Hello,

I buy for the shop of a small museum of mechanical toys. We want a hand-cranked wooden finger automaton: a closed fist on a stand that slowly raises its middle finger as you turn a crank. Only that finger moves, and it should uncurl at all its joints like a real one. It is a joke present for adults, sold as a kit to build at home with wood glue and small pliers. We expect to sell 200 a year.

The hand should be about life size. Built, it must stay within 180 mm wide, 180 mm deep and 320 mm high, counting the crank and the finger's sweep, and weigh under 250 g. The kit has to go in an A4 parcel 25 mm thick. It will live indoors on smooth desks and shelves.

The joke is in the waiting. One full rise and fall should take about 15 turns, anywhere from 12 to 18. People will turn the crank either way and never stop, and that must do no harm. Two fingers should be enough to turn it. If you let go at the top, the finger should stay up. We would like some of the works to show while they turn.

Someone will hold the finger down and keep cranking. Allow for 0.03 N m at the crank. With the stand held, a sideways push of 10 N on the raised fingertip should not break it. Owners must be able to get at the works to mend them without breaking the hand open.

It is a middle-priced gift: cost matters, but it must not feel throwaway. The maker is a two-person laser-cutting workshop. They have no money for moulds at this volume and no time to assemble kits.

Could you send us a design?

Kind regards

The designer's answer:

**1. What the email fixes**

Life size sets a wrist about 42 mm deep inside and a middle finger of 50 + 28 + 28 = 106 mm. With its base hinge 183.5 mm up, the raised tip stands at 289.5 mm. There are three load cases: lifting the finger, cranking against a held finger, and a 10 N side push at the tip. With 200 kits a year and no moulds, nearly every piece should come from flat sheet.

**2. An endless crank needs a rocking drive**

A drum that winds a thread is simplest, but it overwinds if the user keeps turning. I use a crank arm that rocks a lever through a connecting rod. The finger then rises and falls for either direction, and it is straight at a dead centre, where the thread cannot turn the arm back.

**3. Fitting the stroke into the wrist**

The thread runs over the knuckles at a radius of 12.75 mm. The three joints bend 90 + 87 + 36 = 213°, or 3.72 rad, so it must be drawn 12.75 × 3.72 = 47 mm. A 7 mm arm, a 26 mm rod and a lever pin at 17 mm swing the lever 49.5°. Drawing the thread directly would need a lever of 47 / (2 sin 24.75°) = 56 mm, too long for the wrist. Instead the thread passes through an eye on the lever and back up to a fixed point, so a 28 mm lever draws twice its own stroke.

**4. Three gear stages**

Two stages would need 3.5 to 1 each even for 12 turns. With a 10-tooth pinion at module 1.5, that is a 35-tooth wheel of 52 mm, wider than the wrist is deep. Module 1 would fit, but wooden shafts float, and 0.6 mm is a quarter of such a small tooth's depth. Three stages of 10 to 25 teeth give 2.5³ = 15.6 turns. The wheels are 39.5 mm over the tips.

**5. Flat shafts in round holes**

Shafts cut from 3 mm plywood, 6 mm wide, need no turning. Their diagonal is 6.7 mm and they run in waxed 7 mm holes. Two shafts can float 0.6 mm toward each other, so the gears have 0.6 mm of backlash and 0.75 mm of root clearance. Floated apart, the teeth are down to a contact ratio of about 1.0, so the drive may feel slightly notchy.

The two upper shafts have their inner bearings in a middle wall, which leaves the thumb side free for the arm and lever.

**6. The held finger**

A safety spring holds the thread's fixed end. It is wound shut with 0.9 N, above the roughly 0.7 N estimated to straighten the finger. If the finger is held, the spring gives the whole stroke:

- Spring: 0.9 + 0.067 × 47 = 4 N.
- Finger's strand, with friction of 0.3 round the eye: 4 × 2.6 = 10 N. The eye carries both strands, 14 N.
- Rod: 14.4 × 26.7 / 16.3 = 24 N.
- Third shaft: at most 24 × 7 = 168 N mm. I allow 200 with friction.
- Crank: 200 / 15.6 = 13 N mm before gear friction, or 0.8 N at the 17 mm grip.

At 200 N mm a flat shaft alone would see 200 / (0.246 × 6 × 3²) = 15 MPa in torsion, which could split it. Three washers, glued between the third wheel and the arm, form a 10 mm journal that carries the torque at about 1 MPa.

The worst wheel tooth takes 200 / 18.75 = 10.7 N. On a root 1.88 mm thick and 5 mm wide that is 13 MPa.

**7. One pull, three joints**

A thread fixes only the sum of the three bends. Two crossed links tie each joint to the one before, so the finger has one freedom. A light spring on the palm side of the base joint pulls 0.5 N in the straight finger and starts its fall. Weight does the rest.

**8. Hinges made of layers**

Tongues turn in forks, both laminated from sheet. A tongue is 3 + 1.5 + 0.5 + 3 = 8.0 mm, and the fork's room is 3 + 1.5 + 0.8 + 3 = 8.3 mm. The card shims set that 0.3 mm. Steel pins of 2 mm are pressed into the tongues and turn in the forks. Wooden toes and ledges stop the finger straight. Twenty-eight card ribs fill the open knuckles and guide the thread.

**9. A card hand on a plywood frame**

A hand built up from solid layers would be heavy and slow to cut. Skins of 0.8 mm card travel flat and fold along scored lines. Plywood supports and formers hold the fixed fingers and thumb in shape. Two windows of 10 × 42 mm in the palm, which overlap to form one stepped opening, show the second and third wheels. The back has an opening of 51 × 70 mm under a hatch that unhooks. The frame stands in two glued discs, 100 and 89 mm across.

**10. Making**

- Plywood of 1.5, 3 and 5 mm: laser-cut. Slots follow the measured thickness of each batch. The holes for studs and 2 mm pins are drilled, because their fits need a closer size than the laser's cut gives. The screw eye's pilot is drilled into the lever's edge.
- Card: cut and scored by laser in one setting, and folded by the customer.
- Four beech and two brass studs: turned. Return spring: wound from 0.25 mm wire.
- Bought: steel pins, screw eye, safety spring and waxed braided polyester thread. Apart from the thread, there are no cables or hoses.

**11. Building and mending**

1. Glue the gears and plywood washers on the three shafts above the crank, slip on their card washers, and glue the two base discs together.
2. Build the works on the right side plate. The crank and its pinion go in first, while pliers can still reach the inner retainer.
3. Add the shafts, walls, arm, lever and safety spring, then the left side and the crank's outer retainer. Wax the journal's hole before the arm is glued on, and the other bearings and the teeth as they go in.
4. Stand the frame in the base. Hook on the palm and glue the deck.
5. Laminate and pin the finger, lay the thread in its open notches, and fit the sleeves.
6. Stand the finger in the deck. Hitch the thread to the safety spring with the lever lowest and the finger just straight.
7. Add the fixed fingers, thumb, back skin and hatch.

A new thread is tied to the old one at the fingertip and drawn in through the hatch. The gears can be waxed there too, but their shafts are trapped between the glued side plates, so a broken gear cannot be changed.

**12. Check against the email**

- Life size and uncurling: met. The finger is 106 mm from knuckle to tip, and its joints go from 90, 87 and 36° to straight.
- Width: met, 158 mm of 180 from thumb to crank end.
- Depth: met. The finger can reach at most 104 mm ahead of the middle and the base 50 mm behind, 154 mm in all, of 180.
- Height: met, 289.5 mm with the finger straight and about 291 mm of 320 as the back corner of its tip swings over.
- Mass: estimated at 180 g of 250, to be weighed.
- Parcel: met by estimate. 180 g at 0.65 g/cm³ is 280 cm³, under 5 mm deep over A4 before sheet waste. Even with two thirds of the sheet wasted that is under 15 mm of 25, and the longest piece is 178 mm.
- Turns: met, 15.6 within 12 to 18, endless either way.
- Two fingers: to be tested. I estimate 0.2 N at the grip when waxed and 0.5 N dry. Run dry, the safety spring also gives in mid-stroke and the finger lags.
- Stays up: met at the top, with the arm at its dead centre. Left halfway, it may sink slowly.
- Works on show: met by the palm windows.
- Mending: met through the hatch for waxing and for a worn thread; to be tested with a threading wire for a snapped thread, which cannot draw in the new one; missed for a broken gear. Before release, the crank and shafts need bearings that open, a connecting rod that comes off and a clear way out, so that each can be replaced with its glued gears. The model doesn't have these changes yet: each side plate has a slot to the crank's seat, but the cheek's round hole closes it, and the other shafts are still trapped between the glued side plates.
- Held finger: to be tested. At 0.03 N m the crank strip sees 30 / (0.246 × 6 × 3²) = 2.3 MPa in torsion. With the hand at the middle of the grip, 37.5 mm outside the cheek, it also sees 30 / 17 × 37.5 / (6 × 3² / 6) = 7.4 MPa in bending. The spring does not protect against a jam in the gears: 30 × 15.6 = 469 N mm at the third wheel would put 31 MPa in a tooth and may break it. The crank needs a clutch that slips first, which isn't in the model yet.
- Side push: to be tested. The finger's root sees 10 × 111 / (12 × 8² / 6) = 8.7 MPa, but the base pin also presses on each leaf of its fork with 10 × 106 / 11.3 = 94 N, and on each leaf of the tongue with 10 × 106 / 5 = 212 N, or 35 MPa. That must be checked against the plywood's bearing strength, and the pins and glue need a trial.
- Home building: to be tested. The finger has many small layers and will be the slow part.
- Workshop: met for moulds and kit assembly, as neither is needed. Who drills the holes, turns the studs, winds the spring and packs the kits is still to be settled.
- Cost: not costed. Sheet, laser and drilling time, and the turned and bought pieces have to be priced.
- Feel: to be judged by the buyer on a built sample.

The stand is light. With the finger held, the 0.8 N at the grip can slide it: against 1.8 N of weight, that takes friction of 0.45 to resist. The lower base needs non-slip feet, which the model lacks. Even with them, the hand that holds the finger must steady the fist too, as the allowed 0.03 N m is 1.8 N at the grip, as much as the weight.

design.py (build123d, millimetres) builds the pieces and their assembly, and ends with product, the parts list, where each made piece names the folder of its shop programs. Its other words: bodies: what moves as one, the first standing still; joins: how the copies of a body hold; joints: a tree, each at 0 in the pose drawn; stops: copies that meet at the end of a range; loops: pins that close a linkage; couples: gears, screws, belts and cables; springs: their two ends; cables: drawn only; order: each copy with the way it comes from, and how far; show: about six seconds of the product at work; yearly: how many are made in a year; spec: the ratings, loads, sizes and flows of such a product; tools: tool points with their payload. Part 1 of 2:

FILE: design.py
"""Hand-cranked wooden finger automaton: a plywood frame and gear train in a folded card fist.

The crank turns a crank arm through three spur stages, and the arm rocks a lever that draws a thread. The thread
straightens the middle finger, a spring curls it again, and two links make its three joints bend together.
The crank turns without end, either way: the finger rises and falls once in 15.6 turns.
"""

import math
from dataclasses import dataclass, field

from build123d import *


# Stock and fits. The face grain of plywood runs along each piece's longest side.
PLY = 3  # sheets are picked within 0.1, and this is set to the batch: slots and the crank's collar follow it
THICK_PLY = 5
THIN_PLY = 1.5
CARD = 0.8
SHIM = 0.5
FOLD_R = CARD
SCORE = (0.35, 0.2)  # width and depth, along the middle of each fold
SEAM = 0.05  # each side of a seam in a skin, which a bead of glue closes from inside
RELIEF = 0.2  # where two folds meet
FIT = 0.15  # play of a tenon in its mortise
SLOT = PLY + FIT
NARROWEST = 3.6  # the width of the base's slots, and of the hole in each keyway in the thick plywood
LEAD_IN = 0.6

# Base and frame
LOWER_BASE_D = 100
UPPER_BASE_D = 89
BASE_TOP = 2 * THICK_PLY
INNER = 22.5  # from the middle to a side plate
OUTER = INNER + 2 * PLY
PLATE_X = INNER + PLY / 2
HALF_DEPTH = 21
TENON = 10
TENON_Y = 11
FOOT_DEPTH = BASE_TOP - 0.5
CHEEK_Z = (25, 160)
CHEEK_WINDOW = (11.5, 109, 10, 78)  # y, z, width and height: it lightens the cheek inside the palm
WALL_Z = (BASE_TOP, 72)
WALL_NOTCH = (8, 10)  # clears the first wheel
RIB_Z = (146, 175)
WALL_TABS = (18, 36, 56)
RIB_TAB = 166
SHELF_Z = 153
SHELF_Y = (-HALF_DEPTH, 11)
SHELF_TAB = (-5, 20)  # middle and width
ENTRY_Z = (49.5, 55)  # the slot that leads into the crank's seat
HOOK_Z = (77, 150)
HOOK_HEIGHT = 8.5
HOOK_NOSE = 3
HOOK_DROP = 3
HOOK_SLOT = HOOK_HEIGHT + 2 * FIT
HATCH_HOOK_Z = (84, 120)
BARB_Z = (141, 145)  # the hatch snaps over these as it drops on its hooks
BARB = 0.7  # how far they reach into it
MIDDLE_WALL_Y = (-19, HALF_DEPTH - PLY)
MIDDLE_WALL_Z = 84
MIDDLE_WALL_FOOT = (12, 67)  # its front edge and its seat in the cross wall

# Palm
PALM_Z = (66, 178)
PALM_HALF = {-1: (34, 40.3), 1: (34, 45.2)}  # of the flat front, below and above; thumb side, crank side
PALM_CHAMFER = 2.3
PALM_SLITS = (30, 10)  # the two front folds are slit: the length of a slit, and of the card left between two
PALM_SLIT_Z = 46  # where their row begins, below the palm's edge
LAP = 8
DECK_Z = PALM_Z[1] - PLY
DECK_PLAY = 0.1
WINDOW = (10, 42)
WINDOW_X = (12.7, 7)
OPENING_Z = (76, RIB_Z[0])  # in the back, to reach the gears, the lever and the knot
OPENING_HALF = INNER + PLY + FIT
HATCH_LAP = 5
NAIL_NOTCH = 8

# Gear train: three stages of 2.5 to 1 on flat shafts, one above the other. Each gear is one piece of the thick plywood.
# Teeth, shafts and studs are waxed.
MODULE = 1.5
PINION_TEETH = 10
WHEEL_TEETH = 25
PRESSURE_ANGLE = 20
SHIFT = 0.3  # plus on the pinions, minus on the wheels
ADDENDUM = 0.95
DEDENDUM = 1.45
BACKLASH = 0.6  # two flat shafts can float 0.6 toward each other in their holes, which takes up 0.45 of it
PINION_SHARE = 1 / 3  # of the backlash
STAGE = PINION_TEETH / WHEEL_TEETH
CENTRES = MODULE * (PINION_TEETH + WHEEL_TEETH) / 2
CRANK_Z = 46.5
CRANK_ANGLE = -28
SHAFT_Z = [CRANK_Z + k * CENTRES for k in range(4)]
SHAFT_W = 6
SHOULDER_W = 9
BEARING_D = 7  # clears the corners of a flat shaft by 0.3
END_PLAY = 0.3  # at each end of a shaft; no stack has more than four plies
WASHER_D = 10
LANE = THICK_PLY + THIN_PLY  # a gear and a lane washer
LANE_X = [INNER - END_PLAY - CARD - THICK_PLY - k * LANE for k in range(3)]
MIDDLE_WALL_X = LANE_X[2] - CARD - END_PLAY - PLY  # it carries the two upper shafts
JOURNAL_PLIES = 3  # lane washers, glued between the third wheel and the crank arm: they carry the torque through the wall
JOURNAL_X = LANE_X[2] - JOURNAL_PLIES * THIN_PLY
JOURNAL_BEARING = WASHER_D + 0.4  # waxed before the arm is glued on
THRUST_D = 15

# Crank
THROW = 17
CRANK_X = (-37, 84)
WEB_X = 42
COLLAR_W = 11
COLLAR_LAND = 1.5
CRANK_ROUND = 1
RETAINER = (5, 11)
RETAINER_DROP = 1.5
RETAINER_X = (-OUTER - 2 * END_PLAY - RETAINER[0] / 2, LANE_X[0] - THIN_PLY - RETAINER[0] / 2)
RETAINER_PIN = 1
RETAINER_HOLE = RETAINER_PIN - 0.1

# Where each shaft's stack begins, and what lies on it from the thumb side to the crank side
STACKS = [
    (LANE_X[0] - THIN_PLY, ["Lane washer", "Pinion", "End washer"]),
    (LANE_X[1], ["Pinion", "Lane washer", "Wheel", "End washer"]),
    (LANE_X[2] - CARD, ["End washer", "Pinion", "Lane washer", "Wheel"]),
    (JOURNAL_X, ["Lane washer"] * JOURNAL_PLIES + ["Wheel"]),
]

# Crank arm, connecting rod and lever, beside the middle wall. The tendon runs down through the lever's eye and up again
# to the safety spring, so the lever draws twice its own stroke: 47 mm between the arm's dead centres
ARM_THROW = 7
ARM_TEETH = 3
ARM_HUB = 13
ROD = 26
BAR_W = 8
LEVER_PIVOT = (-14, 96)  # y and z
LEVER_PIN = (17, 15)  # radius and angle
LEVER_X = JOURNAL_X - THICK_PLY
STUD = (3, 8.5, 6, 1.5)  # shank and head, each across and long
STUD_SEAT = STUD[0] + 0.05
STUD_BEARING = STUD[0] + 0.3
STUD_PLAY = 0.25
STUD_CHAMFER = 0.3
EYE_WIRE = 1.5  # screw eye 1.5 x 8
EYE_SHANK = 8
EYE_THREAD = 5.6
EYE_TIP = 2.4
EYE_BORE = 3
EYE_PILOT = (1, 6.5)
EYE_HEIGHT = EYE_SHANK - EYE_THREAD + EYE_WIRE + EYE_BORE / 2
EYE_AT = (28, 4)  # the middle of the eye, from the lever's pivot
EYE_AIM = 98  # the eye stands up from the lever's end, so that the tendon pulls along its shank
LEVER_END = (2.5, 4.5)  # under the eye's seat: where the lever's arm arrives, and the middle of its round heel
THREAD = 0.5
THREAD_HOLE = 3

# Springs: wire, outer diameter, coils and free length
# The return spring pulls 0.1 N in the curled finger, whose weight closes it, and 0.5 N (4 N mm) in the straight one.
RETURN_SPRING = (0.25, 4, 29, 14.5)
# The safety spring is wound shut with 0.9 N, and 0.7 N brings the finger straight. It gives the whole stroke at 4 N,
# so a finger that is held down, or a tendon tied short, harms nothing.
SAFETY_SPRING = (0.4, 4.5, 55, 30)
SAFETY_STUD = (14.5, 170)  # y and z

# Middle finger. A link's x runs toward the tip, its y toward the back of the finger.
FINGER_X = -9.7
KNUCKLE = (3, 183.5)  # y and z of the first joint
LINKS = (50, 28, 28)
KNUCKLE_BEND = 82
CURLS = (90, 90, 45)  # the room in each joint, from straight
FINGER_W = 21
FACET = 8.4
BACK = 16  # from the hinges to the back of the sleeves
BELLY = 5  # and to the palm side of the leaves
SLEEVE_BELLY = 4.5
SLEEVE_GAP = 0.75
TIP_ROUND = 11
FAN_R = (6.5, 12.5)  # the ribs' feet clear the fork's nose and the short coupler at full curl
FAN_W = 17.6
FAN_FLAT = 8
FAN_PITCH = 8
FANS = (range(-2, 9), range(11), range(6))

# Inside the finger, tongues turn in forks. Each steel pin is pressed into a tongue and turns in both leaves of its fork,
# which lets a joint rock by 0.4 degrees and slide by 0.15
PIN = 2
PIN_SEAT = PIN - 0.1
PIN_BEARING = PIN + 0.1
FINGER_PIN = 14
COUPLER_PIN = 6  # sunk under both faces of its tongue, as it passes between the fork's leaves
TONGUE_LAYERS = (PLY, THIN_PLY, SHIM, PLY)  # leaf, spacer, shim, leaf
FORK_LAYERS = (PLY, PLY, THIN_PLY, CARD, PLY, PLY)  # leaf, stop, spacer, shim, stop, leaf
TONGUE_W, FORK_W = sum(TONGUE_LAYERS), sum(FORK_LAYERS)
DISC_R = 10
TONGUE_R = 3.6
FORK_R = 4.7
LUG_R = 2.8
ROOM = 0.4  # round what turns in a fork
LEDGE = 1.5  # a tongue's toe meets its stop this far below the hinge
TOE = (12.4, 1.2)  # its reach, and its height above the hinge
TIP_OVER = 0.4  # the tip's stop lies this much lower, as its coupler takes it a degree past straight
SADDLE = 13.5  # where a fork rises to carry its formers
PROXIMAL_SPACER_Y = (5, 2.5)  # its lower edge slopes, clear of the long coupler
MIDDLE_SPACER_Y = 2  # its lower edge, clear of the pins
FORMER_X = ((17.5, LINKS[0] - 17.5), (LINKS[1] / 2,), (17.5,))
FORMER_SEAT = 7
FORMER_ROUND = 1.2  # clears the inside of a fold
THREAD_NOTCH = (2.5, 11.5)  # width and floor
TIP_END = 26
ANCHOR = (22.5, 6, 2)  # the floor of the notch that takes the tendon's loop, and its width
ROOT_TENON = (12, 4)  # through the deck and into the shelf
SPRING_PIN = (9, -7)  # on the proximal link
SPRING_FOOT = (-22.5, -11)  # on the root
SPRING_HOLE = 1.5
SPRING_WINDOW = (16, -12)  # in the deck: its width and its front edge

# Each coupler crosses one link. Its near pin stands on the link before, its far pin on the link after; each is given as
# radius and angle from its hinge. The long coupler lies between the tongues' leaves, the short one beside the forks
COUPLERS = (((6, 15), (6, -72)), ((4, -25), (6.5, -130)))
COUPLER_W = 4
COUPLER_EYE = 5.4
COUPLER_PLAY = 0.1
COUPLER_STUD = (PIN, PLY + THIN_PLY + 2 * COUPLER_PLAY, 3.5, 0.4)
COUPLER_NOTCH = (7, 3.6)  # in the middle former: from the middle of the finger, and its top

# Fixed fingers: place across the hand, splay, lean, and the line of the back from knuckle to tip as (y, z).
DIGIT_W = 20.5
DIGIT_DEPTH = 18.5
DIGIT_ROOT = (HALF_DEPTH + CARD, PALM_Z[1] + 0.6)
DIGITS = {
    "Index": (-31.6, -1.5, -2.5, [(14, 193), (-41, 205.4), (-53.5, 181.4), (-53.5, 153.2)]),
    "Ring": (12.5, 0, 0, [(14, 196), (-38, 206.4), (-48.5, 182.2), (-48.5, 153.5)]),
    "Little": (33.7, 0, 0, [(14, 194), (-29, 204.3), (-43.5, 180.2), (-43.5, 157.3)]),
}
SUPPORT_W = 12
SUPPORT_SHORT = 4
HALVING = 6  # how deep a former sits in its support
DIGIT_FORMER = DIGIT_DEPTH - 1
FOOT_TOP = 200  # a former stands on the deck where the back of its finger is this high

# Thumb: the line of its back from tip to wrist, and the ball of the thumb, as (x, z)
THUMB = [(-51.6, 194.6), (-71.6, 169), (-73.6, 134.6), (-45, 67)]
THUMB_Y = -14.3
THUMB_W = 24
THUMB_FACET = 10.8
THUMB_DEPTH = 20.6
THUMB_REAR_DEPTH = 17
THUMB_REAR_SHORT = 11
THUMB_PAD = ((-43.5, 180.5), (-44.2, 170.5))
CROTCH = (-52.5, 135.4)
HEEL = (-25.5, 72.5)
CREASE = ((-14.3, 80.3), (-51.7, 135.6))
MOUND = ((-4.9, 90.6), (-1.6, 104), (-7.4, 121.4), (-22, 133.6), (-37.2, 137.1))
MOUND_SLOPE = 7
THUMB_SEAT_Z = (76, 132)
THUMB_TENON_Z = (88, 118)
THUMB_FORMER = 13
THUMB_FORMERS = ((0, 18), (1, 17), (2, 42))  # section, and place along its back


def polar(radius, angle):
    return Vector(radius, 0).rotate(Axis.Z, angle)


def tan(angle):
    return math.tan(math.radians(angle))


def patch(x0, x1, y0, y1, mode=Mode.ADD):
    with Locations(((x0 + x1) / 2, (y0 + y1) / 2)):
        Rectangle(abs(x1 - x0), abs(y1 - y0), mode=mode)


def outline(corners, mode=Mode.ADD):
    corners = [Vector(c) for c in corners]
    Polygon(*(corners if normal_of(corners).Z > 0 else corners[::-1]), align=None, mode=mode)


def tenon(x0, x1, y0, y1):
    with Locations(((x0 + x1) / 2, (y0 + y1) / 2)):
        RectangleRounded(abs(x1 - x0), abs(y1 - y0), LEAD_IN)


def mortises(places, width, height):
    with Locations(*places):
        Rectangle(width + FIT, height + FIT, mode=Mode.SUBTRACT)


def holes(places, diameter):
    with Locations(*places):
        Circle(diameter / 2, mode=Mode.SUBTRACT)


def bar(start, end, width):
    """A strip with round ends about two points."""
    start, end = Vector(start), Vector(end)
    with Locations(Location((start + end) / 2, bearing(end - start))):
        SlotCenterToCenter((end - start).length, width)


def bearing(way):
    return math.degrees(math.atan2(way.Y, way.X))


def elbow(start, first, end, second):
    """Where a bar from `start` meets a bar from `end`, to the right of the line from one to the other."""
    span = (end - start).length
    turn = math.degrees(math.acos((first**2 + span**2 - second**2) / (2 * first * span)))
    return start + polar(first, bearing(end - start) - turn)


def normal_of(corners):
    return sum((a.cross(b) for a, b in zip(corners, corners[1:] + corners[:1])), Vector()).normalized()


def inside(line, depth):
    """The line that runs `depth` to the left of a bent line, mitred at its corners."""
    line = [Vector(p) for p in line]
    lefts = [(b - a).normalized().rotate(Axis.Z, 90) for a, b in zip(line, line[1:])]
    return [p + (a + b) * (depth / (1 + a.dot(b))) for p, a, b in zip(line, lefts[:1] + lefts, lefts + lefts[-1:])]


def palm_edge(side, z):
    """Where the flat front of the palm ends."""
    low, high = PALM_HALF[side]
    return side * (low + (high - low) * (z - PALM_Z[0]) / (PALM_Z[1] - PALM_Z[0]))


def palm_side(side, z):
    """The inner face of the palm's side wall."""
    return palm_edge(side, z) + side * PALM_CHAMFER


# ---------------------------------------------------------------- folded card


class Via(tuple):
    """A point that an arc passes through between two corners."""


@dataclass
class Facet:
    """One flat of a skin, given on its inner face. It is folded off the facet numbered `parent`; a slit fold keeps only its `bridges`."""

    points: list
    parent: int | None = None
    windows: list = field(default_factory=list)
    bridges: list = field(default_factory=list)


@dataclass
class Fold:
    """The round between two facets: it leaves the parent from start to end, heading `across`."""

    parent: int
    child: int
    start: Vector
    end: Vector
    across: Vector
    angle: float
    bridges: list

    def spans(self):
        """The lengths of the fold that aren't cut away. Bridges are given by their heights."""
        way = self.end - self.start
        ends = [sorted((y - self.start.Y) / way.Y for y in bridge) for bridge in self.bridges] or [(0, 1)]
        return [(self.start + way * a, self.start + way * b) for a, b in ends]


def creased(facets):
    """Sets the facets back from their folds and seams. Gives the facets, their outward normals and the folds."""
    rims = [[p if isinstance(p, Via) else Vector(p) for p in facet.points] for facet in facets]

    def corners(n):
        return [p for p in rims[n] if not isinstance(p, Via)]

    def edges(n):
        return list(zip(corners(n), corners(n)[1:] + corners(n)[:1]))

    for n, facet in enumerate(facets):
        if facet.parent is not None and any(edge in edges(facet.parent) for edge in edges(n)):
            rims[n] = rims[n][:1] + rims[n][:0:-1]
    normals = [normal_of(corners(n)) for n in range(len(facets))]

    setbacks, hinges = {}, []
    for n, facet in enumerate(facets):
        for i, (a, b) in enumerate(edges(n)):
            for m in (m for m in range(n) if (b, a) in edges(m)):
                j, angle = edges(m).index((b, a)), normals[n].get_angle(normals[m])
                setbacks[n, i] = setbacks[m, j] = FOLD_R * tan(angle / 2) if m == facet.parent else SEAM
                if m == facet.parent:
                    hinges.append(((m, j), (n, i), angle))
    bent = {edge for hinge in hinges for edge in hinge[:2]}

    starts, ends = {}, {}
    for n, normal in enumerate(normals):
        ways = [(b - a).normalized() for a, b in edges(n)]
        for i, corner in enumerate(corners(n)):
            before, after = (n, (i - 1) % len(ways)), (n, i)
            u, v = normal.cross(ways[i - 1]), normal.cross(ways[i])
            s, t, c = setbacks.get(before, 0), setbacks.get(after, 0), u.dot(v)
            corner += (u * (s - c * t) + v * (t - c * s)) / (1 - c * c)
            relief = RELIEF * (before in bent and after in bent)
            ends[before], starts[after] = corner - ways[i - 1] * relief, corner + ways[i] * relief

    folds = []
    for parent, child, angle in hinges:
        along = (ends[parent] - starts[parent]).normalized()
        for mine, yours, way in ((starts, ends, along), (ends, starts, -along)):
            step = (yours[child] - mine[parent]).dot(way)
            mine[parent] += way * max(step, 0)
            yours[child] += way * max(-step, 0)
        folds.append(Fold(parent[0], child[0], starts[parent], ends[parent], along.cross(normals[parent[0]]), angle, facets[child[0]].bridges))

    flats = []
    for n, facet in enumerate(facets):
        points = []
        for point in rims[n]:
            if isinstance(point, Via):
                points.append(point)
                continue
            i = corners(n).index(point)
            before, after = (n, (i - 1) % len(corners(n))), (n, i)
            points += [place[edge] for place, edge in ((ends, before), (starts, after)) if edge in bent] or [starts[after]]
        flats.append(Facet(points, facet.parent, facet.windows))
    return flats, normals, folds


def rim_face(points):
    """The flat face inside corners and arcs."""
    closed, edges = points + points[:1], []
    for k, point in enumerate(points):
        if isinstance(point, Via):
            edges.append(Edge.make_three_point_arc(closed[k - 1], point, closed[k + 1]))
        elif not isinstance(closed[k + 1], Via):
            edges.append(Edge.make_line(point, closed[k + 1]))
    return Face(Wire(edges))


def folded(facets):
    flats, normals, folds = creased(facets)
    with BuildPart() as skin:
        for flat, normal in zip(flats, normals):
            extrude(rim_face(flat.points), amount=CARD, dir=normal)
            for window in flat.windows:
                extrude(rim_face([Vector(p) for p in window]), amount=CARD, dir=normal, mode=Mode.SUBTRACT)
        for fold in folds:
            inner, outer = ([polar(r, 0), Via(polar(r, fold.angle / 2)), polar(r, fold.angle)] for r in (FOLD_R, FOLD_R + CARD))
            for start, end in fold.spans():
                out, line = normals[fold.parent], end - start
                end_view = Plane(start - out * FOLD_R, x_dir=out, z_dir=line)
                extrude(end_view * rim_face(outer + inner[::-1]), amount=line.length, dir=line)
                with BuildSketch(end_view.offset(-RELIEF)):
                    with PolarLocations(FOLD_R + CARD, 1, fold.angle / 2):
                        Rectangle(2 * SCORE[1], SCORE[0])
                extrude(amount=line.length + 2 * RELIEF, mode=Mode.SUBTRACT)
    return skin.part


def lifted(points, z):
    return [Via((p[0], p[1], z)) if isinstance(p, Via) else Vector(*tuple(p)[:2], z) for p in points]


def trough(width, facet):
    """Inside a finger's section: half the flat back, half the width, and how deep the side walls begin."""
    flat, half = facet / 2 - CARD * tan(22.5), width / 2 - CARD
    return flat, half, CARD + half - flat


def round_corner(corner, first, second):
    """The rounded end of a side wall, between the edges that run off toward `first` and `second`."""
    u, v = (Vector(first) - corner).normalized(), (Vector(second) - corner).normalized()
    return [corner + u * TIP_ROUND, Via(corner + (u + v) * TIP_ROUND * (1 - math.sqrt(0.5))), corner + v * TIP_ROUND]


def band(row, first, second, k):
    """The corners of section k between two rows of points, each at its own height."""
    return lifted(row[0][k:k + 2], first) + lifted(row[1][k:k + 2][::-1], second)


def hook_slots(heights):
    """The middles of the slots that hang a card on the hooks."""
    return [(side * PLATE_X, z + HOOK_HEIGHT - HOOK_DROP - HOOK_SLOT / 2) for side in (-1, 1) for z in heights]


def window(x, y, width, height):
    return [(x + i * width / 2, y + j * height / 2, 0) for i, j in ((-1, -1), (1, -1), (1, 1), (-1, 1))]


def palm_facets():
    """x across the hand, y up, z out of the palm."""

    def edge(side):
        return [Vector(palm_edge(side, z), z, 0) for z in PALM_Z]

    def wall(side, depth):
        return [Vector(palm_side(side, z), z, -depth) for z in PALM_Z]

    windows = [window(x, z, *WINDOW) for x, z in zip(WINDOW_X, SHAFT_Z[2:])]
    windows += [window(x, z, SLOT, HOOK_SLOT) for x, z in hook_slots(HOOK_Z)]
    windows += [[(palm_side(-1, z + i * (TENON + FIT) / 2), z + i * (TENON + FIT) / 2, -HALF_DEPTH - THUMB_Y + j * SLOT / 2)
                 for i, j in ((-1, -1), (1, -1), (1, 1), (-1, 1))] for z in THUMB_TENON_Z]
    bridges = [(z + PALM_SLITS[0], z + sum(PALM_SLITS)) for z in range(PALM_SLIT_Z, PALM_Z[1] - sum(PALM_SLITS), sum(PALM_SLITS))]
    facets = [Facet(edge(1) + edge(-1)[::-1], None, windows[:6])]
    for side in (-1, 1):
        facets.append(Facet(edge(side) + wall(side, PALM_CHAMFER)[::-1], 0, bridges=bridges))
        facets.append(Facet(wall(side, PALM_CHAMFER) + wall(side, 2 * HALF_DEPTH - PALM_CHAMFER - SEAM)[::-1], len(facets) - 1, windows[6:] if side < 0 else []))
    return facets


def lap_offset(side):
    """The card's thickness, measured level across a leaning side wall."""
    return CARD * math.hypot(1, (PALM_HALF[side][1] - PALM_HALF[side][0]) / (PALM_Z[1] - PALM_Z[0]))


def back_facets():
    """x across the hand, y down, z out of the back."""

    def row(side, place, depth):
        return [Vector(place(side, z) - side * lap_offset(side), -z, -depth) for z in PALM_Z]

    opening = window(0, -sum(OPENING_Z) / 2, 2 * OPENING_HALF, OPENING_Z[1] - OPENING_Z[0])
    facets = [Facet(row(-1, palm_edge, 0) + row(1, palm_edge, 0)[::-1], None, [opening])]
    for side in (-1, 1):
        corner = row(side, palm_side, PALM_CHAMFER)
        facets.append(Facet(row(side, palm_edge, 0) + corner[::-1], 0))
        facets.append(Facet(corner + row(side, palm_side, PALM_CHAMFER + LAP)[::-1], len(facets) - 1))
    return facets


def sleeve_facets(link):
    flat, half, flank = trough(FINGER_W, FACET)
    near, far = SLEEVE_GAP, LINKS[link] - SLEEVE_GAP * (link < 2)
    top, low = ([(near, BACK - depth), (far, BACK - depth)] for depth in (CARD, flank))
    heel = [(near + SLEEVE_BELLY * tan(CURLS[link] / 2), -SLEEVE_BELLY), (near, 0)]
    if link < 2:
        toe = [(far, 0), (far - SLEEVE_BELLY * tan(CURLS[link + 1] / 2), -SLEEVE_BELLY)]
    else:
        toe = round_corner(Vector(far, -SLEEVE_BELLY), low[1], heel[0])
    facets = [Facet(band((top, top), flat, -flat, 0))]
    for side in (-1, 1):
        facets.append(Facet(band((top, low), side * flat, side * half, 0), 0))
        facets.append(Facet(lifted(low + toe + heel, side * half), len(facets) - 1))
    return facets


def digit_line(name, depth):
    """A line inside a fixed finger's back, from the deck to the tip."""
    knuckles = DIGITS[name][-1]
    below = (knuckles[0][0], 2 * DIGIT_ROOT[1] - knuckles[0][1])
    return inside([below, DIGIT_ROOT, *knuckles], depth)[1:]


def digit_facets(name):
    flat, half, flank = trough(DIGIT_W, FACET)
    top, low, edge = (digit_line(name, depth) for depth in (CARD, flank, DIGIT_DEPTH))
    mitre = low[1] - top[1]
    foot = low[1] + mitre * ((DIGIT_ROOT[1] - low[1].Y) / mitre.Y)
    walls = [
        [low[0], low[1], foot],
        [low[1], low[2], edge[2], Vector(edge[2].X, DIGIT_ROOT[1]), foot],
        [low[2], low[3], edge[3], edge[2]],
        [low[3], low[4], *round_corner(edge[4], low[4], edge[3]), edge[3]],
    ]
    facets = [Facet(band((top, top), -flat, flat, k), k - 1 if k else None) for k in range(4)]
    for k, wall in enumerate(walls):
        for side in (-1, 1):
            facets.append(Facet(band((top, low), side * flat, side * half, k), k))
            facets.append(Facet(lifted(wall, side * half), len(facets) - 1))
    return facets


def thumb_line(depth):
    """A line inside the thumb's back, from the tip to its level end at the wrist."""
    return inside([*THUMB, (THUMB[2][0], 2 * THUMB[3][1] - THUMB[2][1])], depth)[:-1]


def thumb_facets():
    """x across the hand, y up, z toward the viewer."""
    flat, half, flank = trough(THUMB_W, THUMB_FACET)
    top, low, edge, rear = (thumb_line(depth) for depth in (CARD, flank, THUMB_DEPTH, THUMB_REAR_DEPTH))
    start, end = map(Vector, CREASE)
    mound = [(*p, half - (Vector(p) - start).cross((end - start).normalized()).Z * tan(MOUND_SLOPE)) for p in MOUND]
    web = (palm_side(-1, THUMB_SEAT_Z[1]) - lap_offset(-1) - FIT, THUMB_SEAT_Z[1])
    return [
        Facet(lifted([low[1], low[2], low[3], Via(HEEL), start, end, CROTCH, edge[1]], half)),
        Facet([*lifted([end, start], half), *(p if k % 2 else Via(p) for k, p in enumerate(mound))], 0),
        Facet(band((top, low), flat, half, 2), 0),
        Facet(band((top, top), flat, -flat, 2), 2),
        Facet(band((top, low), -flat, -half, 2), 3),
        Facet(lifted([low[2], low[3], web, rear[2]], -half), 4),
        Facet(band((top, low), flat, half, 1), 0),
        Facet(band((top, top), flat, -flat, 1), 6),
        Facet(band((top, low), -flat, -half, 1), 7),
        Facet(band((low, rear), -half, -half, 1), 8),
        Facet(band((top, top), flat, -flat, 0), 7),
        Facet(band((top, low), flat, half, 0), 10),
        Facet(lifted([low[0], low[1], edge[1], THUMB_PAD[1], Via(THUMB_PAD[0])], half), 11),
        Facet(band((top, low), -flat, -half, 0), 10),
        Facet(lifted([low[0], low[1], rear[1], rear[0] + (rear[1] - rear[0]).normalized() * THUMB_REAR_SHORT], -half), 13),
    ]


def make_palm_skin():
    return folded(palm_facets())


def make_back_skin():
    return folded(back_facets())


def make_back_hatch():
    """A nail in the notch draws its top off the barbs; then it lifts off its hooks."""
    with BuildPart() as hatch:
        with BuildSketch():
            with Locations((0, sum(OPENING_Z) / 2)):
                RectangleRounded(2 * (OPENING_HALF + HATCH_LAP), OPENING_Z[1] - OPENING_Z[0] + 2 * HATCH_LAP, HATCH_LAP)
            with Locations(*hook_slots(HATCH_HOOK_Z)):
                Rectangle(SLOT, HOOK_SLOT, mode=Mode.SUBTRACT)
            mortises([(side * PLATE_X, sum(BARB_Z) / 2) for side in (-1, 1)], PLY, BARB_Z[1] - BARB_Z[0] + FIT)
            holes([(0, OPENING_Z[1] + HATCH_LAP)], NAIL_NOTCH)
        extrude(amount=CARD)
    return hatch.part


def make_thumb_shell():
    return folded(thumb_facets())


def make_index_shell():
    return folded(digit_facets("Index"))


def make_ring_shell():
    return folded(digit_facets("Ring"))


def make_little_shell():
    return folded(digit_facets("Little"))


def make_proximal_sleeve():
    return folded(sleeve_facets(0))


def make_middle_sleeve():
    return folded(sleeve_facets(1))


def make_tip_sleeve():
    return folded(sleeve_facets(2))


# ---------------------------------------------------------------- base and frame


def base_disc(diameter):
    """Only the inner wall of each slot bears on its tenon."""
    with BuildPart() as disc:
        with BuildSketch():
            Circle(diameter / 2)
            with Locations(*[(side * (INNER + (NARROWEST - FIT) / 2), end * TENON_Y) for side in (-1, 1) for end in (-1, 1)]):
                Rectangle(NARROWEST, TENON + FIT, mode=Mode.SUBTRACT)
        extrude(amount=THICK_PLY)
    return disc.part


def make_lower_base():
    return base_disc(LOWER_BASE_D)


def make_upper_base():
    return base_disc(UPPER_BASE_D)


def frame_seats(tabs):
    """Notches in the back edge for the wall and the rib, and the mortise for the shelf."""
    for z in tabs:
        patch(HALF_DEPTH - PLY, HALF_DEPTH, z - (TENON + FIT) / 2, z + (TENON + FIT) / 2, Mode.SUBTRACT)
    mortises([(SHELF_TAB[0], SHELF_Z + PLY / 2)], SHELF_TAB[1], PLY)


def hooks(heights, way, card):
    edge, throat = way * HALF_DEPTH, way * (HALF_DEPTH + card + FIT)
    for z in heights:
        patch(edge, throat + way * HOOK_NOSE, z, z + HOOK_HEIGHT)
        patch(edge, throat, z + HOOK_HEIGHT - HOOK_DROP, z + HOOK_HEIGHT, Mode.SUBTRACT)


def make_side_plate():
    with BuildPart() as plate:
        with BuildSketch():
            patch(-HALF_DEPTH, HALF_DEPTH, BASE_TOP, DECK_Z)
            for y in (-TENON_Y, TENON_Y):
                tenon(y - TENON / 2, y + TENON / 2, BASE_TOP - FOOT_DEPTH, DECK_Z + PLY)
            hooks(HOOK_Z, -1, CARD)
            hooks(HATCH_HOOK_Z, 1, 2 * CARD)
            patch(HALF_DEPTH, HALF_DEPTH + CARD + BARB, *BARB_Z)
            holes([(0, z) for z in SHAFT_Z], BEARING_D)
            patch(-HALF_DEPTH, 0, *ENTRY_Z, Mode.SUBTRACT)
            patch(-BEARING_D / 2, BEARING_D / 2, CRANK_Z, ENTRY_Z[1] - BEARING_D / 2, Mode.SUBTRACT)
            holes([(0, ENTRY_Z[1] - BEARING_D / 2)], BEARING_D)
            frame_seats([*WALL_TABS, RIB_TAB])
        extrude(amount=PLY)
    return plate.part


def make_cheek():
    with BuildPart() as cheek:
        with BuildSketch():
            patch(-HALF_DEPTH, HALF_DEPTH, *CHEEK_Z)
            holes([(0, z) for z in SHAFT_Z], BEARING_D)
            frame_seats(WALL_TABS[1:])
            mortises([(THUMB_Y, z) for z in THUMB_TENON_Z], PLY, TENON)
            with Locations(CHEEK_WINDOW[:2]):
                RectangleRounded(*CHEEK_WINDOW[2:], PLY, mode=Mode.SUBTRACT)
        extrude(amount=PLY)
    return cheek.part


MIDDLE_WALL_SLOT = (MIDDLE_WALL_X - FIT / 2, MIDDLE_WALL_X + PLY + FIT / 2)


def make_cross_wall():
    with BuildPart() as wall:
        with BuildSketch():
            patch(-INNER, INNER, *WALL_Z)
            for z in WALL_TABS:
                reach = OUTER if z > CHEEK_Z[0] else INNER + PLY
                tenon(-reach, reach, z - TENON / 2, z + TENON / 2)
            patch(INNER - WALL_NOTCH[0], INNER, WALL_Z[1] - WALL_NOTCH[1], WALL_Z[1], Mode.SUBTRACT)
            patch(*MIDDLE_WALL_SLOT, MIDDLE_WALL_FOOT[1], WALL_Z[1], Mode.SUBTRACT)
        extrude(amount=PLY)
    return wall.part


def make_back_rib():
    with BuildPart() as rib:
        with BuildSketch():
            patch(-INNER, INNER, *RIB_Z)
            tenon(-INNER - PLY, INNER + PLY, RIB_TAB - TENON / 2, RIB_TAB + TENON / 2)
        extrude(amount=PLY)
    return rib.part


def make_middle_wall():
    """Halved into the shelf, with its foot in the cross wall."""
    (front, back), (toe, seat) = MIDDLE_WALL_Y, MIDDLE_WALL_FOOT
    with BuildPart() as wall:
        with BuildSketch():
            outline([(front, DECK_Z), (front, MIDDLE_WALL_Z), (0, MIDDLE_WALL_Z), (toe, seat), (back, seat), (back, DECK_Z)])
            patch(back, HALF_DEPTH, seat, WALL_Z[1])
            patch(front, SHELF_TAB[0], SHELF_Z - FIT / 2, SHELF_Z + PLY + FIT / 2, Mode.SUBTRACT)
            holes([(0, SHAFT_Z[2])], BEARING_D)
            holes([(0, SHAFT_Z[3])], JOURNAL_BEARING)
            holes([LEVER_PIVOT, SAFETY_STUD], STUD_SEAT)
        extrude(amount=PLY)
    return wall.part


ROOT_Y = KNUCKLE[0] - BELLY + ROOT_TENON[0] / 2


def make_shelf():
    with BuildPart() as shelf:
        with BuildSketch():
            patch(-INNER, INNER, *SHELF_Y)
            tenon(-OUTER, OUTER, SHELF_TAB[0] - SHELF_TAB[1] / 2, SHELF_TAB[0] + SHELF_TAB[1] / 2)
            mortises([(FINGER_X, ROOT_Y)], TONGUE_W, ROOT_TENON[1])
            patch(*MIDDLE_WALL_SLOT, SHELF_TAB[0], SHELF_Y[1], Mode.SUBTRACT)
        extrude(amount=PLY)
    return shelf.part


TENDON_R = FAN_R[1] + THREAD / 2


def digit_foot(name):
    x, splay, _, _ = DIGITS[name]
    return Location((x, 0, 0), (0, 0, splay))


def make_deck():
    def flank(side):
        x, lap = palm_side(side, DECK_Z) - side * DECK_PLAY, side * lap_offset(side)
        front, step = HALF_DEPTH - PALM_CHAMFER - DECK_PLAY, HALF_DEPTH - PALM_CHAMFER - LAP - SHIM
        corner = side * (HALF_DEPTH - front)
        return [(x - corner, -HALF_DEPTH), (x, -front), (x, step), (x - lap, step), (x - lap, front), (x - lap - corner, HALF_DEPTH)]

    with BuildPart() as deck:
        with BuildSketch():
            outline(flank(1) + flank(-1)[::-1])
            for place in (Pos(X=-PLATE_X), Pos(X=PLATE_X), *map(digit_foot, DIGITS)):
                mortises([place * Pos(Y=y) for y in (-TENON_Y, TENON_Y)], PLY, TENON)
            mortises([(FINGER_X, ROOT_Y)], TONGUE_W, ROOT_TENON[0])
            patch(FINGER_X - SPRING_WINDOW[0] / 2, FINGER_X + SPRING_WINDOW[0] / 2, SPRING_WINDOW[1], KNUCKLE[0] - BELLY, Mode.SUBTRACT)
            holes([(FINGER_X, KNUCKLE[0] + TENDON_R)], THREAD_HOLE)
        extrude(amount=PLY)
    return deck.part


def on_back(line, section, distance):
    """A place on the back of a fixed finger or the thumb: x runs along it, y points out of it."""
    way = (line[section + 1] - line[section]).normalized()
    return Location(line[section] + way * distance, bearing(way) + 180)


def digit_formers(name):
    """Where the formers stand in the two outer sections: at the middle of each wall's free edge."""
    back, edge = digit_line(name, 0), digit_line(name, DIGIT_DEPTH)
    return [on_back(back, k, ((edge[k] + edge[k + 1]) / 2 - back[k]).dot((back[k + 1] - back[k]).normalized())) for k in (2, 3)]


def foot_former(name):
    """Where the upright former stands: its rear face meets the inside of the back."""
    start, end = digit_line(name, CARD)[1:3]
    y = start.X + (end.X - start.X) * (FOOT_TOP - CARD - start.Y) / (end.Y - start.Y)
    return Location((y - PLY / 2, FOOT_TOP))


def thumb_formers():
    return [on_back(thumb_line(0), *place) for place in THUMB_FORMERS]


def halvings(places):
    with Locations(*places):
        Rectangle(SLOT, 2 * (CARD + HALVING), mode=Mode.SUBTRACT)


def digit_support(name):
    back, belly = digit_line(name, CARD), digit_line(name, CARD + SUPPORT_W)
    short = Vector(0, SUPPORT_SHORT)
    seat = PALM_Z[1] + PLY / 2 * tan(abs(DIGITS[name][2]))
    with BuildPart() as support:
        with BuildSketch() as sketch:
            outline([(back[0].X, seat), *back[:4], back[4] + short, belly[4] + short, belly[3], belly[2], (-HALF_DEPTH, seat)])
            fillet([v for v in sketch.vertices() if Vector(v) in back[1:4]], FORMER_ROUND)
            for y in (-TENON_Y, TENON_Y):
                tenon(y - TENON / 2, y + TENON / 2, DECK_Z, PALM_Z[1] + PLY)
            halvings([foot_former(name), *digit_formers(name)])
        extrude(amount=PLY)
    return support.part


def shell_former(width, facet, depth, slope=0, lean=0):
    """Gives a card shell its section, and centres it on its support. y = 0 is the outside of the shell's back."""
    flat, half, low = trough(width, facet)
    low = CARD + (low - CARD) / math.cos(math.radians(slope))
    left, right = ([(side * half, side * half * tan(lean) - depth), (side * half, -low), (side * flat, -CARD)] for side in (-1, 1))
    with BuildPart() as plate:
        with BuildSketch() as sketch:
            outline(right + left[::-1])
            fillet([v for v in sketch.vertices() if v.Y > -low - CARD], FORMER_ROUND)
            patch(-SLOT / 2, SLOT / 2, -2 * depth, -CARD - HALVING, Mode.SUBTRACT)
        extrude(amount=PLY)
    return plate.part


def standing_former(lean):
    """Its feet stand on the deck, and hold the support upright or at its lean."""
    slope = max(180 - bearing(Vector(line[1]) - Vector(line[0])) for *_, line in DIGITS.values())
    return shell_former(DIGIT_W, FACET, FOOT_TOP - PALM_Z[1], slope, lean)


def make_digit_former():
    return shell_former(DIGIT_W, FACET, DIGIT_FORMER)


def make_foot_former():
    return standing_former(0)


def make_index_foot_former():
    return standing_former(-DIGITS["Index"][2])


def make_thumb_former():
    return shell_former(THUMB_W, THUMB_FACET, THUMB_FORMER)


def make_index_support():
    return digit_support("Index")


def make_ring_support():
    return digit_support("Ring")


def make_little_support():
    return digit_support("Little")


def make_thumb_support():
    back, belly = thumb_line(CARD), thumb_line(CARD + SUPPORT_W)
    short = (back[1] - back[0]).normalized() * SUPPORT_SHORT
    low, high = (Vector(palm_side(-1, z) - lap_offset(-1), z) for z in THUMB_SEAT_Z)
    foot = back[2] + (back[3] - back[2]) * ((low.Y - back[2].Y) / (back[3].Y - back[2].Y))
    with BuildPart() as support:
        with BuildSketch() as sketch:
            outline([back[0] + short, back[1], back[2], foot, low, high, (belly[2].X, high.Y), belly[2], belly[1], belly[0] + short])
            fillet([v for v in sketch.vertices() if Vector(v) in back[1:3]], FORMER_ROUND)
            for z in THUMB_TENON_Z:
                tenon(high.X - LEAD_IN, -OUTER + PLY - FIT, z - TENON / 2, z + TENON / 2)
            halvings(thumb_formers())
        extrude(amount=PLY)
    return support.part


UPWARD, DOWNWARD = ((Align.CENTER, Align.CENTER, end) for end in (Align.MIN, Align.MAX))


def dowel(diameter, length):
    with BuildPart() as pin:
        Cylinder(diameter / 2, length, align=UPWARD)
        chamfer(pin.edges().filter_by(GeomType.CIRCLE), diameter / 10)
    return pin.part


def headed_stud(shank, length, head, height):
    """The shank stands on the head, from z = 0."""
    with BuildPart() as stud:
        Cylinder(shank / 2, length, align=UPWARD)
        chamfer(stud.edges().sort_by(Axis.Z)[-1], STUD_CHAMFER)
        Cylinder(head / 2, height, align=DOWNWARD)
    return stud.part


# ---------------------------------------------------------------- crank and gear train


def make_crank():
    half, collar = SHAFT_W / 2, OUTER + END_PLAY
    flare = collar + COLLAR_LAND + COLLAR_W / 2 - half
    with BuildPart() as crank:
        with BuildSketch() as sketch:
            patch(CRANK_X[0], WEB_X + SHAFT_W, -half, half)
            patch(WEB_X, WEB_X + SHAFT_W, -half, THROW + half)
            patch(WEB_X, CRANK_X[1], THROW - half, THROW + half)
            fillet(sketch.vertices(), CRANK_ROUND)
            upper = [(flare, half), (collar + COLLAR_LAND, COLLAR_W / 2), (collar, COLLAR_W / 2)]
            outline(upper + [(x, -y) for x, y in upper[::-1]])
            holes([(x, 0) for x in RETAINER_X], RETAINER_HOLE)
        extrude(amount=PLY)
    return crank.part


def make_retainer():
    with BuildPart() as retainer:
        with BuildSketch():
            with Locations((0, -RETAINER_DROP)):
                RectangleRounded(*RETAINER, CRANK_ROUND)
            Circle(RETAINER_HOLE / 2, mode=Mode.SUBTRACT)
        extrude(amount=PLY)
    return retainer.part


def make_retainer_pin():
    return dowel(RETAINER_PIN, 2 * PLY)


def flat_shaft(start, *shoulder):
    with BuildPart() as shaft:
        with BuildSketch():
            with Locations(((start + OUTER) / 2, 0)):
                RectangleRounded(OUTER - start, SHAFT_W, CRANK_ROUND)
            patch(*shoulder, -SHOULDER_W / 2, SHOULDER_W / 2)
        extrude(amount=PLY)
    return shaft.part


def make_first_shaft():
    return flat_shaft(-OUTER, -INNER + END_PLAY, LANE_X[1])


def make_second_shaft():
    return flat_shaft(MIDDLE_WALL_X + END_PLAY, LANE_X[1] + THICK_PLY, INNER - END_PLAY)


def make_third_shaft():
    """It ends inside the crank arm, as the connecting rod sweeps across that face."""
    return flat_shaft(LEVER_X + 2 * END_PLAY, LANE_X[2] + THICK_PLY, INNER - END_PLAY)


def keyway(thickness):
    mortises([(0, 0)], PLY, SHAFT_W)
    if thickness == THICK_PLY:
        holes([(0, 0)], NARROWEST)  # the beam pierces here


def toothed_rim(teeth, shift, thinning):
    """Involute teeth, the first one along +y."""
    pitch, pressure = MODULE * teeth / 2, math.radians(PRESSURE_ANGLE)
    base, tip, root = pitch * math.cos(pressure), pitch + MODULE * (ADDENDUM + shift), pitch - MODULE * (DEDENDUM - shift)
    thickness = MODULE * (math.pi / 2 + 2 * shift * math.tan(pressure)) - thinning

    def half_angle(radius):
        roll = math.acos(min(base / radius, 1))
        return math.degrees(thickness / (2 * pitch) + math.tan(pressure) - pressure - math.tan(roll) + roll)

    flank = [(root, Vector), (base, Vector), ((base + tip) / 2, Via), (tip, Vector)]
    points = []
    for k in range(teeth):
        middle = 90 + 360 * k / teeth
        points += [kind(polar(r, middle - half_angle(r))) for r, kind in flank]
        points += [kind(polar(r, middle + half_angle(r))) for r, kind in flank[::-1]]
    return rim_face(points)


def gear(teeth, shift, thinning):
    rim = toothed_rim(teeth, shift, thinning)
    with BuildPart() as blank:
        with BuildSketch():
            add(rim)
            keyway(THICK_PLY)
        extrude(amount=THICK_PLY)
    return blank.part


def make_pinion():
    return gear(PINION_TEETH, SHIFT, BACKLASH * PINION_SHARE)


def make_wheel():
    return gear(WHEEL_TEETH, -SHIFT, BACKLASH * (1 - PINION_SHARE))


def washer(thickness):
    with BuildPart() as disc:
        with BuildSketch():
            Circle(WASHER_D / 2)
            keyway(thickness)
        extrude(amount=thickness)
    return disc.part


def make_lane_washer():
    return washer(THIN_PLY)


def make_end_washer():
    return washer(CARD)


def make_thrust_washer():
    """Lies round the journal, between the third wheel and the middle wall."""
    with BuildPart() as ring:
        with BuildSketch():
            Circle(THRUST_D / 2)
            Circle(JOURNAL_BEARING / 2, mode=Mode.SUBTRACT)
        extrude(amount=CARD)
    return ring.part


# ---------------------------------------------------------------- crank arm, lever and springs


def make_crank_arm():
    with BuildPart() as arm:
        with BuildSketch():
            Circle(ARM_HUB / 2)
            bar((0, 0), (ARM_THROW, 0), BAR_W)
            keyway(THICK_PLY)
            holes([(ARM_THROW, 0)], STUD_SEAT)
        extrude(amount=THICK_PLY)
    return arm.part


def make_connecting_rod():
    ends = [(0, 0), (ROD, 0)]
    with BuildPart() as rod:
        with BuildSketch():
            bar(*ends, BAR_W)
            holes(ends, STUD_BEARING)
        extrude(amount=PLY)
    return rod.part


EYE_SEAT = Location(Vector(EYE_AT) - polar(EYE_HEIGHT, EYE_AIM), EYE_AIM)  # x runs up the eye's shank
EYE_FOOT = EYE_SEAT * Pos(Z=THICK_PLY / 2) * Rot(Y=90)


def make_lever():
    knee, heel = (EYE_SEAT.position - polar(depth, EYE_AIM) for depth in LEVER_END)
    with BuildPart() as lever:
        with BuildSketch():
            bar((0, 0), knee, BAR_W)
            bar(EYE_SEAT.position, heel, BAR_W)
            with Locations(EYE_SEAT):
                patch(0, BAR_W, -BAR_W / 2, BAR_W / 2, Mode.SUBTRACT)
            bar((0, 0), polar(*LEVER_PIN), BAR_W)
            holes([(0, 0)], STUD_BEARING)
            holes([polar(*LEVER_PIN)], STUD_SEAT)
        extrude(amount=THICK_PLY)
        with BuildSketch(Plane(EYE_FOOT)):
            Circle(EYE_PILOT[0] / 2)
        extrude(amount=-EYE_PILOT[1], mode=Mode.SUBTRACT)
    return lever.part


def make_stud():
    return headed_stud(*STUD)


def make_screw_eye():
    bend = (EYE_BORE + EYE_WIRE) / 2
    foot, gap = EYE_HEIGHT - bend, math.degrees(math.asin(0.8 * EYE_WIRE / bend))
    with BuildPart() as eye:
        with Locations((0, 0, foot)):
            Cylinder(EYE_WIRE / 2, foot + EYE_THREAD - EYE_TIP, align=DOWNWARD)
            Sphere(EYE_WIRE / 2)
        with Locations((0, 0, EYE_TIP - EYE_THREAD)):
            Cone(EYE_WIRE / 10, EYE_WIRE / 2, EYE_TIP, align=DOWNWARD)
        with Locations(Location((0, 0, EYE_HEIGHT), (90, 0, 0))):
            Torus(bend, EYE_WIRE / 2, major_angle=360 - gap, rotation=(0, 0, -90))
    return eye.part


def make_safety_spring():
    """It hangs down from the inside of its upper loop."""
    wire, outer, _, length = SAFETY_SPRING
    bore = outer - 2 * wire
    with BuildPart() as spring:
        with Locations((0, 0, -bore)):
            Cylinder(outer / 2, length - 2 * bore, align=DOWNWARD)
        with Locations(*[Location((0, 0, -z), (0, 90, 0)) for z in (bore / 2, length - bore / 2)]):
            Torus((outer - wire) / 2, wire / 2)
    return spring.part


def make_return_spring():
    wire, outer, _, _ = RETURN_SPRING
    with BuildPart() as spring:
        with BuildSketch():
            Circle(outer / 2)
            Circle(outer / 2 - wire, mode=Mode.SUBTRACT)
        extrude(amount=RETURN_FITTED)
    return spring.part


# ---------------------------------------------------------------- middle finger


def coupler_length(k):
    near, far = COUPLERS[k]
    return (Vector(LINKS[k], 0) + polar(*far) - polar(*near)).length


def next_bend(k, bend):
    """The bend that coupler k gives the joint after joint k."""
    (near, start), (far, end) = COUPLERS[k]
    hinge = Vector(LINKS[k], 0)
    pin = elbow(polar(near, start + bend), coupler_length(k), hinge, far)
    return end - bearing(pin - hinge)


def bends(first):
    return first, next_bend(0, first), next_bend(1, next_bend(0, first))


BENDS, CURLED = bends(KNUCKLE_BEND), bends(CURLS[0])


def shoulder(joint):
    """How far from a hinge the palm edges end, so that they meet at full curl."""
    return BELLY * tan(CURLS[joint] / 2)


def former_notches(link):
    for x in FORMER_X[link]:
        patch(x - SLOT / 2, x + SLOT / 2, FORMER_SEAT, DISC_R, Mode.SUBTRACT)

def tongue(x, way):
    """The eye of a tongue, and the toe that stops its joint straight."""
    with Locations((x, 0)):
        Circle(TONGUE_R)
    patch(x, x + way * TOE[0], -LEDGE, TOE[1])


ROOT_DECK, ROOT_SHELF = PALM_Z[1] - KNUCKLE[1], SHELF_Z + PLY - KNUCKLE[1]


def root_stem(top):
    middle = ROOT_Y - KNUCKLE[0]
    patch(ROOT_SHELF, top, -BELLY, ROOT_TENON[0] - BELLY)
    tenon(ROOT_SHELF - PLY, ROOT_DECK, middle - ROOT_TENON[1] / 2, middle + ROOT_TENON[1] / 2)


def make_root_leaf():
    with BuildPart() as leaf:
        with BuildSketch():
            Circle(DISC_R)
            patch(ROOT_DECK, DISC_R, 0, DISC_R, Mode.INTERSECT)
            outline([(0, 0), (ROOT_DECK, 0), (ROOT_DECK, -BELLY), (-shoulder(0), -BELLY)])
            tongue(0, 1)
            root_stem(ROOT_DECK)
            holes([(0, 0), polar(*COUPLERS[0][0])], PIN_SEAT)
        extrude(amount=PLY)
    return leaf.part


def root_spacer(thickness):
    """Its arm lies on the shelf and takes the return spring's lower hook."""
    top, y = SPRING_FOOT
    with BuildPart() as spacer:
        with BuildSketch():
            root_stem(-BELLY)
            patch(ROOT_SHELF, top, y - 2 * SPRING_HOLE, -BELLY)
            holes([(top - 1.5 * SPRING_HOLE, y)], SPRING_HOLE)
        extrude(amount=thickness)
    return spacer.part


def make_root_spacer():
    return root_spacer(THIN_PLY)


def make_root_shim():
    return root_spacer(SHIM)


def middle_back(floor):
    bar((0, 0), (LINKS[1], 0), 2 * DISC_R)
    patch(-DISC_R, LINKS[1] + DISC_R, floor, DISC_R, Mode.INTERSECT)
    former_notches(1)


def make_middle_leaf():
    ends, lug = [(0, 0), (LINKS[1], 0)], polar(*COUPLERS[0][1])
    with BuildPart() as leaf:
        with BuildSketch():
            middle_back(0)
            outline([ends[0], (shoulder(1), -BELLY), (LINKS[1] - shoulder(2), -BELLY), ends[1]])
            tongue(0, -1)
            tongue(LINKS[1], 1)
            bar(ends[0], lug, 2 * LUG_R)
            bar(lug, (DISC_R, 0), 2 * LUG_R)
            holes([*ends, lug], PIN_SEAT)
        extrude(amount=PLY)
    return leaf.part


def middle_spacer(thickness):
    with BuildPart() as spacer:
        with BuildSketch():
            middle_back(MIDDLE_SPACER_Y)
        extrude(amount=thickness)
    return spacer.part


def make_middle_spacer():
    return middle_spacer(THIN_PLY)


def make_middle_shim():
    return middle_spacer(SHIM)


def saddle(floor):
    patch(SADDLE, LINKS[0] - SADDLE, floor, DISC_R)
    former_notches(0)


def make_proximal_leaf():
    ends = [Vector(0, 0), Vector(LINKS[0], 0)]
    nose = ends[1] + polar(*COUPLERS[1][0])
    with BuildPart() as leaf:
        with BuildSketch():
            patch(0, LINKS[0], -BELLY, 0)
            saddle(0)
            with Locations(*ends):
                Circle(FORK_R)
            bar(ends[1], nose, 2 * LUG_R)
            bar(SPRING_PIN, (SPRING_PIN[0], -BELLY), 2 * LUG_R)
            holes(ends, PIN_BEARING)
            holes([nose, SPRING_PIN], PIN_SEAT)
        extrude(amount=PLY)
    return leaf.part


def make_proximal_stop():
    """Lies inside a fork's leaf. Its ledges stop both tongues straight, its slanted end stops the root at full curl."""
    end = LINKS[0] - COUPLERS[0][1][0] - LUG_R - ROOM
    with BuildPart() as leaf:
        with BuildSketch():
            outline([(shoulder(0) * LEDGE / BELLY, -LEDGE), (shoulder(0), -BELLY), (end, -BELLY), (end, -LEDGE)])
            saddle(-LEDGE)
            holes([(0, 0)], 2 * (TONGUE_R + ROOM))
        extrude(amount=PLY)
    return leaf.part


def proximal_spacer(thickness):
    near, far = FORMER_X[0][0] + SLOT / 2, LINKS[0] - SADDLE
    with BuildPart() as spacer:
        with BuildSketch():
            outline([(near, PROXIMAL_SPACER_Y[0]), (far, PROXIMAL_SPACER_Y[1]), (far, DISC_R), (near, DISC_R)])
            former_notches(0)
        extrude(amount=thickness)
    return spacer.part


def make_proximal_spacer():
    return proximal_spacer(THIN_PLY)


def make_proximal_shim():
    return proximal_spacer(CARD)


TIP_HEEL = FORMER_X[2][0] + SLOT / 2


def tip_nose():
    outline([(SADDLE, -BELLY), (TIP_HEEL, -BELLY), (TIP_END, TIP_END - TIP_HEEL - BELLY), (TIP_END, DISC_R), (SADDLE, DISC_R)])
    former_notches(2)


def make_tip_leaf():
    tail = polar(*COUPLERS[1][1])
    with BuildPart() as leaf:
        with BuildSketch():
            tip_nose()
            patch(0, SADDLE, -BELLY, 0)
            Circle(FORK_R)
            bar((0, 0), tail, 2 * LUG_R)
            holes([(0, 0)], PIN_BEARING)
            holes([tail], PIN_SEAT)
        extrude(amount=PLY)
    return leaf.part


def make_tip_stop():
    ledge = LEDGE + TIP_OVER
    with BuildPart() as leaf:
        with BuildSketch():
            outline([(shoulder(2) * ledge / BELLY, -ledge), (shoulder(2), -BELLY), (TIP_HEEL, -BELLY), (TIP_HEEL, DISC_R), (SADDLE, DISC_R), (SADDLE, -ledge)])
            former_notches(2)
            holes([(0, 0)], 2 * (TONGUE_R + ROOM))
        extrude(amount=PLY)
    return leaf.part


def tip_spacer(thickness):
    """The tendon's loop is slipped into its notch through the open fingertip."""
    x, y, width = ANCHOR
    with BuildPart() as spacer:
        with BuildSketch():
            tip_nose()
            with Locations((TIP_END, y)):
                SlotOverall(2 * (TIP_END - x), width, mode=Mode.SUBTRACT)
        extrude(amount=thickness)
    return spacer.part


def make_tip_spacer():
    return tip_spacer(THIN_PLY)


def make_tip_shim():
    return tip_spacer(CARD)


def coupler(k):
    ends = [(0, 0), (coupler_length(k), 0)]
    with BuildPart() as link:
        with BuildSketch():
            bar(*ends, COUPLER_W)
            with Locations(*ends):
                Circle(COUPLER_EYE / 2)
            holes(ends, PIN_BEARING)
        extrude(amount=THIN_PLY)
    return link.part


def make_long_coupler():
    return coupler(0)


def make_short_coupler():
    return coupler(1)


def former(slot, notch=None):
    flat, half, low = trough(FINGER_W, FACET)
    right = [(half, -BELLY), (half, BACK - low), (flat, BACK - CARD)]
    with BuildPart() as plate:
        with BuildSketch() as sketch:
            outline(right + [(-x, y) for x, y in right[::-1]])
            fillet([v for v in sketch.vertices() if v.Y > 0], FORMER_ROUND)
            patch(-(slot + FIT) / 2, (slot + FIT) / 2, -BELLY, FORMER_SEAT, Mode.SUBTRACT)
            patch(-THREAD_NOTCH[0] / 2, THREAD_NOTCH[0] / 2, THREAD_NOTCH[1], BACK, Mode.SUBTRACT)
            if notch:
                patch(-half, -notch[0], -BELLY, notch[1], Mode.SUBTRACT)
        extrude(amount=PLY)
    return plate.part


def make_fork_former():
    return former(FORK_W)


def make_middle_former():
    return former(TONGUE_W, COUPLER_NOTCH)


def make_knuckle_rib():
    """Sits astride a tongue. The ribs of a fan all but touch at their feet, which spaces them."""
    right = [(FAN_W / 2, FAN_R[0]), (FAN_W / 2, FAN_R[1] - (FAN_W - FAN_FLAT) / 2), (FAN_FLAT / 2, FAN_R[1])]
    with BuildPart() as rib:
        with BuildSketch():
            outline(right + [(-x, y) for x, y in right[::-1]])
            patch(-(TONGUE_W + FIT) / 2, (TONGUE_W + FIT) / 2, FAN_R[0], DISC_R, Mode.SUBTRACT)
        extrude(amount=CARD)
    return rib.part


def make_finger_pin():
    return dowel(PIN, FINGER_PIN)


def make_coupler_pin():
    return dowel(PIN, COUPLER_PIN)


def make_coupler_stud():
    return headed_stud(*COUPLER_STUD)


# ---------------------------------------------------------------- places


def across(x):
    """For a plate that faces the crank, from x on."""
    return Plane.YZ.offset(x).location


def facing(y):
    """For a plate that faces the viewer, from y forward."""
    return Plane.XZ.offset(-y).location


def shaft(k):
    meshed = ARM_TEETH * 360 / WHEEL_TEETH * (k == 3)
    return Location((0, 0, SHAFT_Z[k]), (CRANK_ANGLE * (-STAGE) ** k + meshed, 0, 0))


def threaded():
    """Every piece on the four shafts, as (kind, shaft, place)."""
    for k, (x, kinds) in enumerate(STACKS):
        for kind in kinds:
            yield kind, k, shaft(k) * across(x)
            x += {"Lane washer": THIN_PLY, "End washer": CARD}.get(kind, THICK_PLY)


def on_shafts(kind):
    return [place for name, _, place in threaded() if name == kind]


# The drive as it stands, seen from the crank: points are (y, z)
PIVOT, ARM_AXIS = Vector(LEVER_PIVOT), Vector(0, SHAFT_Z[3])
ARM_ANGLE = shaft(3).orientation.X
ARM_PIN = ARM_AXIS + polar(ARM_THROW, ARM_ANGLE)
WRIST = elbow(PIVOT, LEVER_PIN[0], ARM_PIN, ROD)
LEVER = across(LEVER_X) * Location(PIVOT, bearing(WRIST - PIVOT) - LEVER_PIN[1])
EYE = LEVER * EYE_FOOT * Rot(Z=90)
ROD_X = LEVER_X - STUD_PLAY - PLY
STUDS = [across(x) * Location(at) for x, at in (
    (LEVER_X - STUD_PLAY, PIVOT), (ROD_X - STUD_PLAY, ARM_PIN), (ROD_X - STUD_PLAY, WRIST), (LEVER_X - STUD_PLAY, Vector(SAFETY_STUD)))]
SAFETY = Location((LEVER_X + THICK_PLY / 2, SAFETY_STUD[0], SAFETY_STUD[1] + STUD[0] / 2))

ROOT = Plane((FINGER_X, *KNUCKLE), x_dir=(0, 0, 1), z_dir=(-1, 0, 0)).location
PROXIMAL = ROOT * Rot(Z=-BENDS[0])
MIDDLE = PROXIMAL * Pos(X=LINKS[0]) * Rot(Z=-BENDS[1])
TIP = MIDDLE * Pos(X=LINKS[1]) * Rot(Z=-BENDS[2])
LINK_PLACES = (PROXIMAL, MIDDLE, TIP)
FAN_PLACES = ((ROOT, -1), (MIDDLE, 1), (MIDDLE * Pos(X=LINKS[1]), -1))
TONGUE_Z, FORK_Z = ([sum(layers[:k]) - sum(layers) / 2 for k in range(len(layers))] for layers in (TONGUE_LAYERS, FORK_LAYERS))
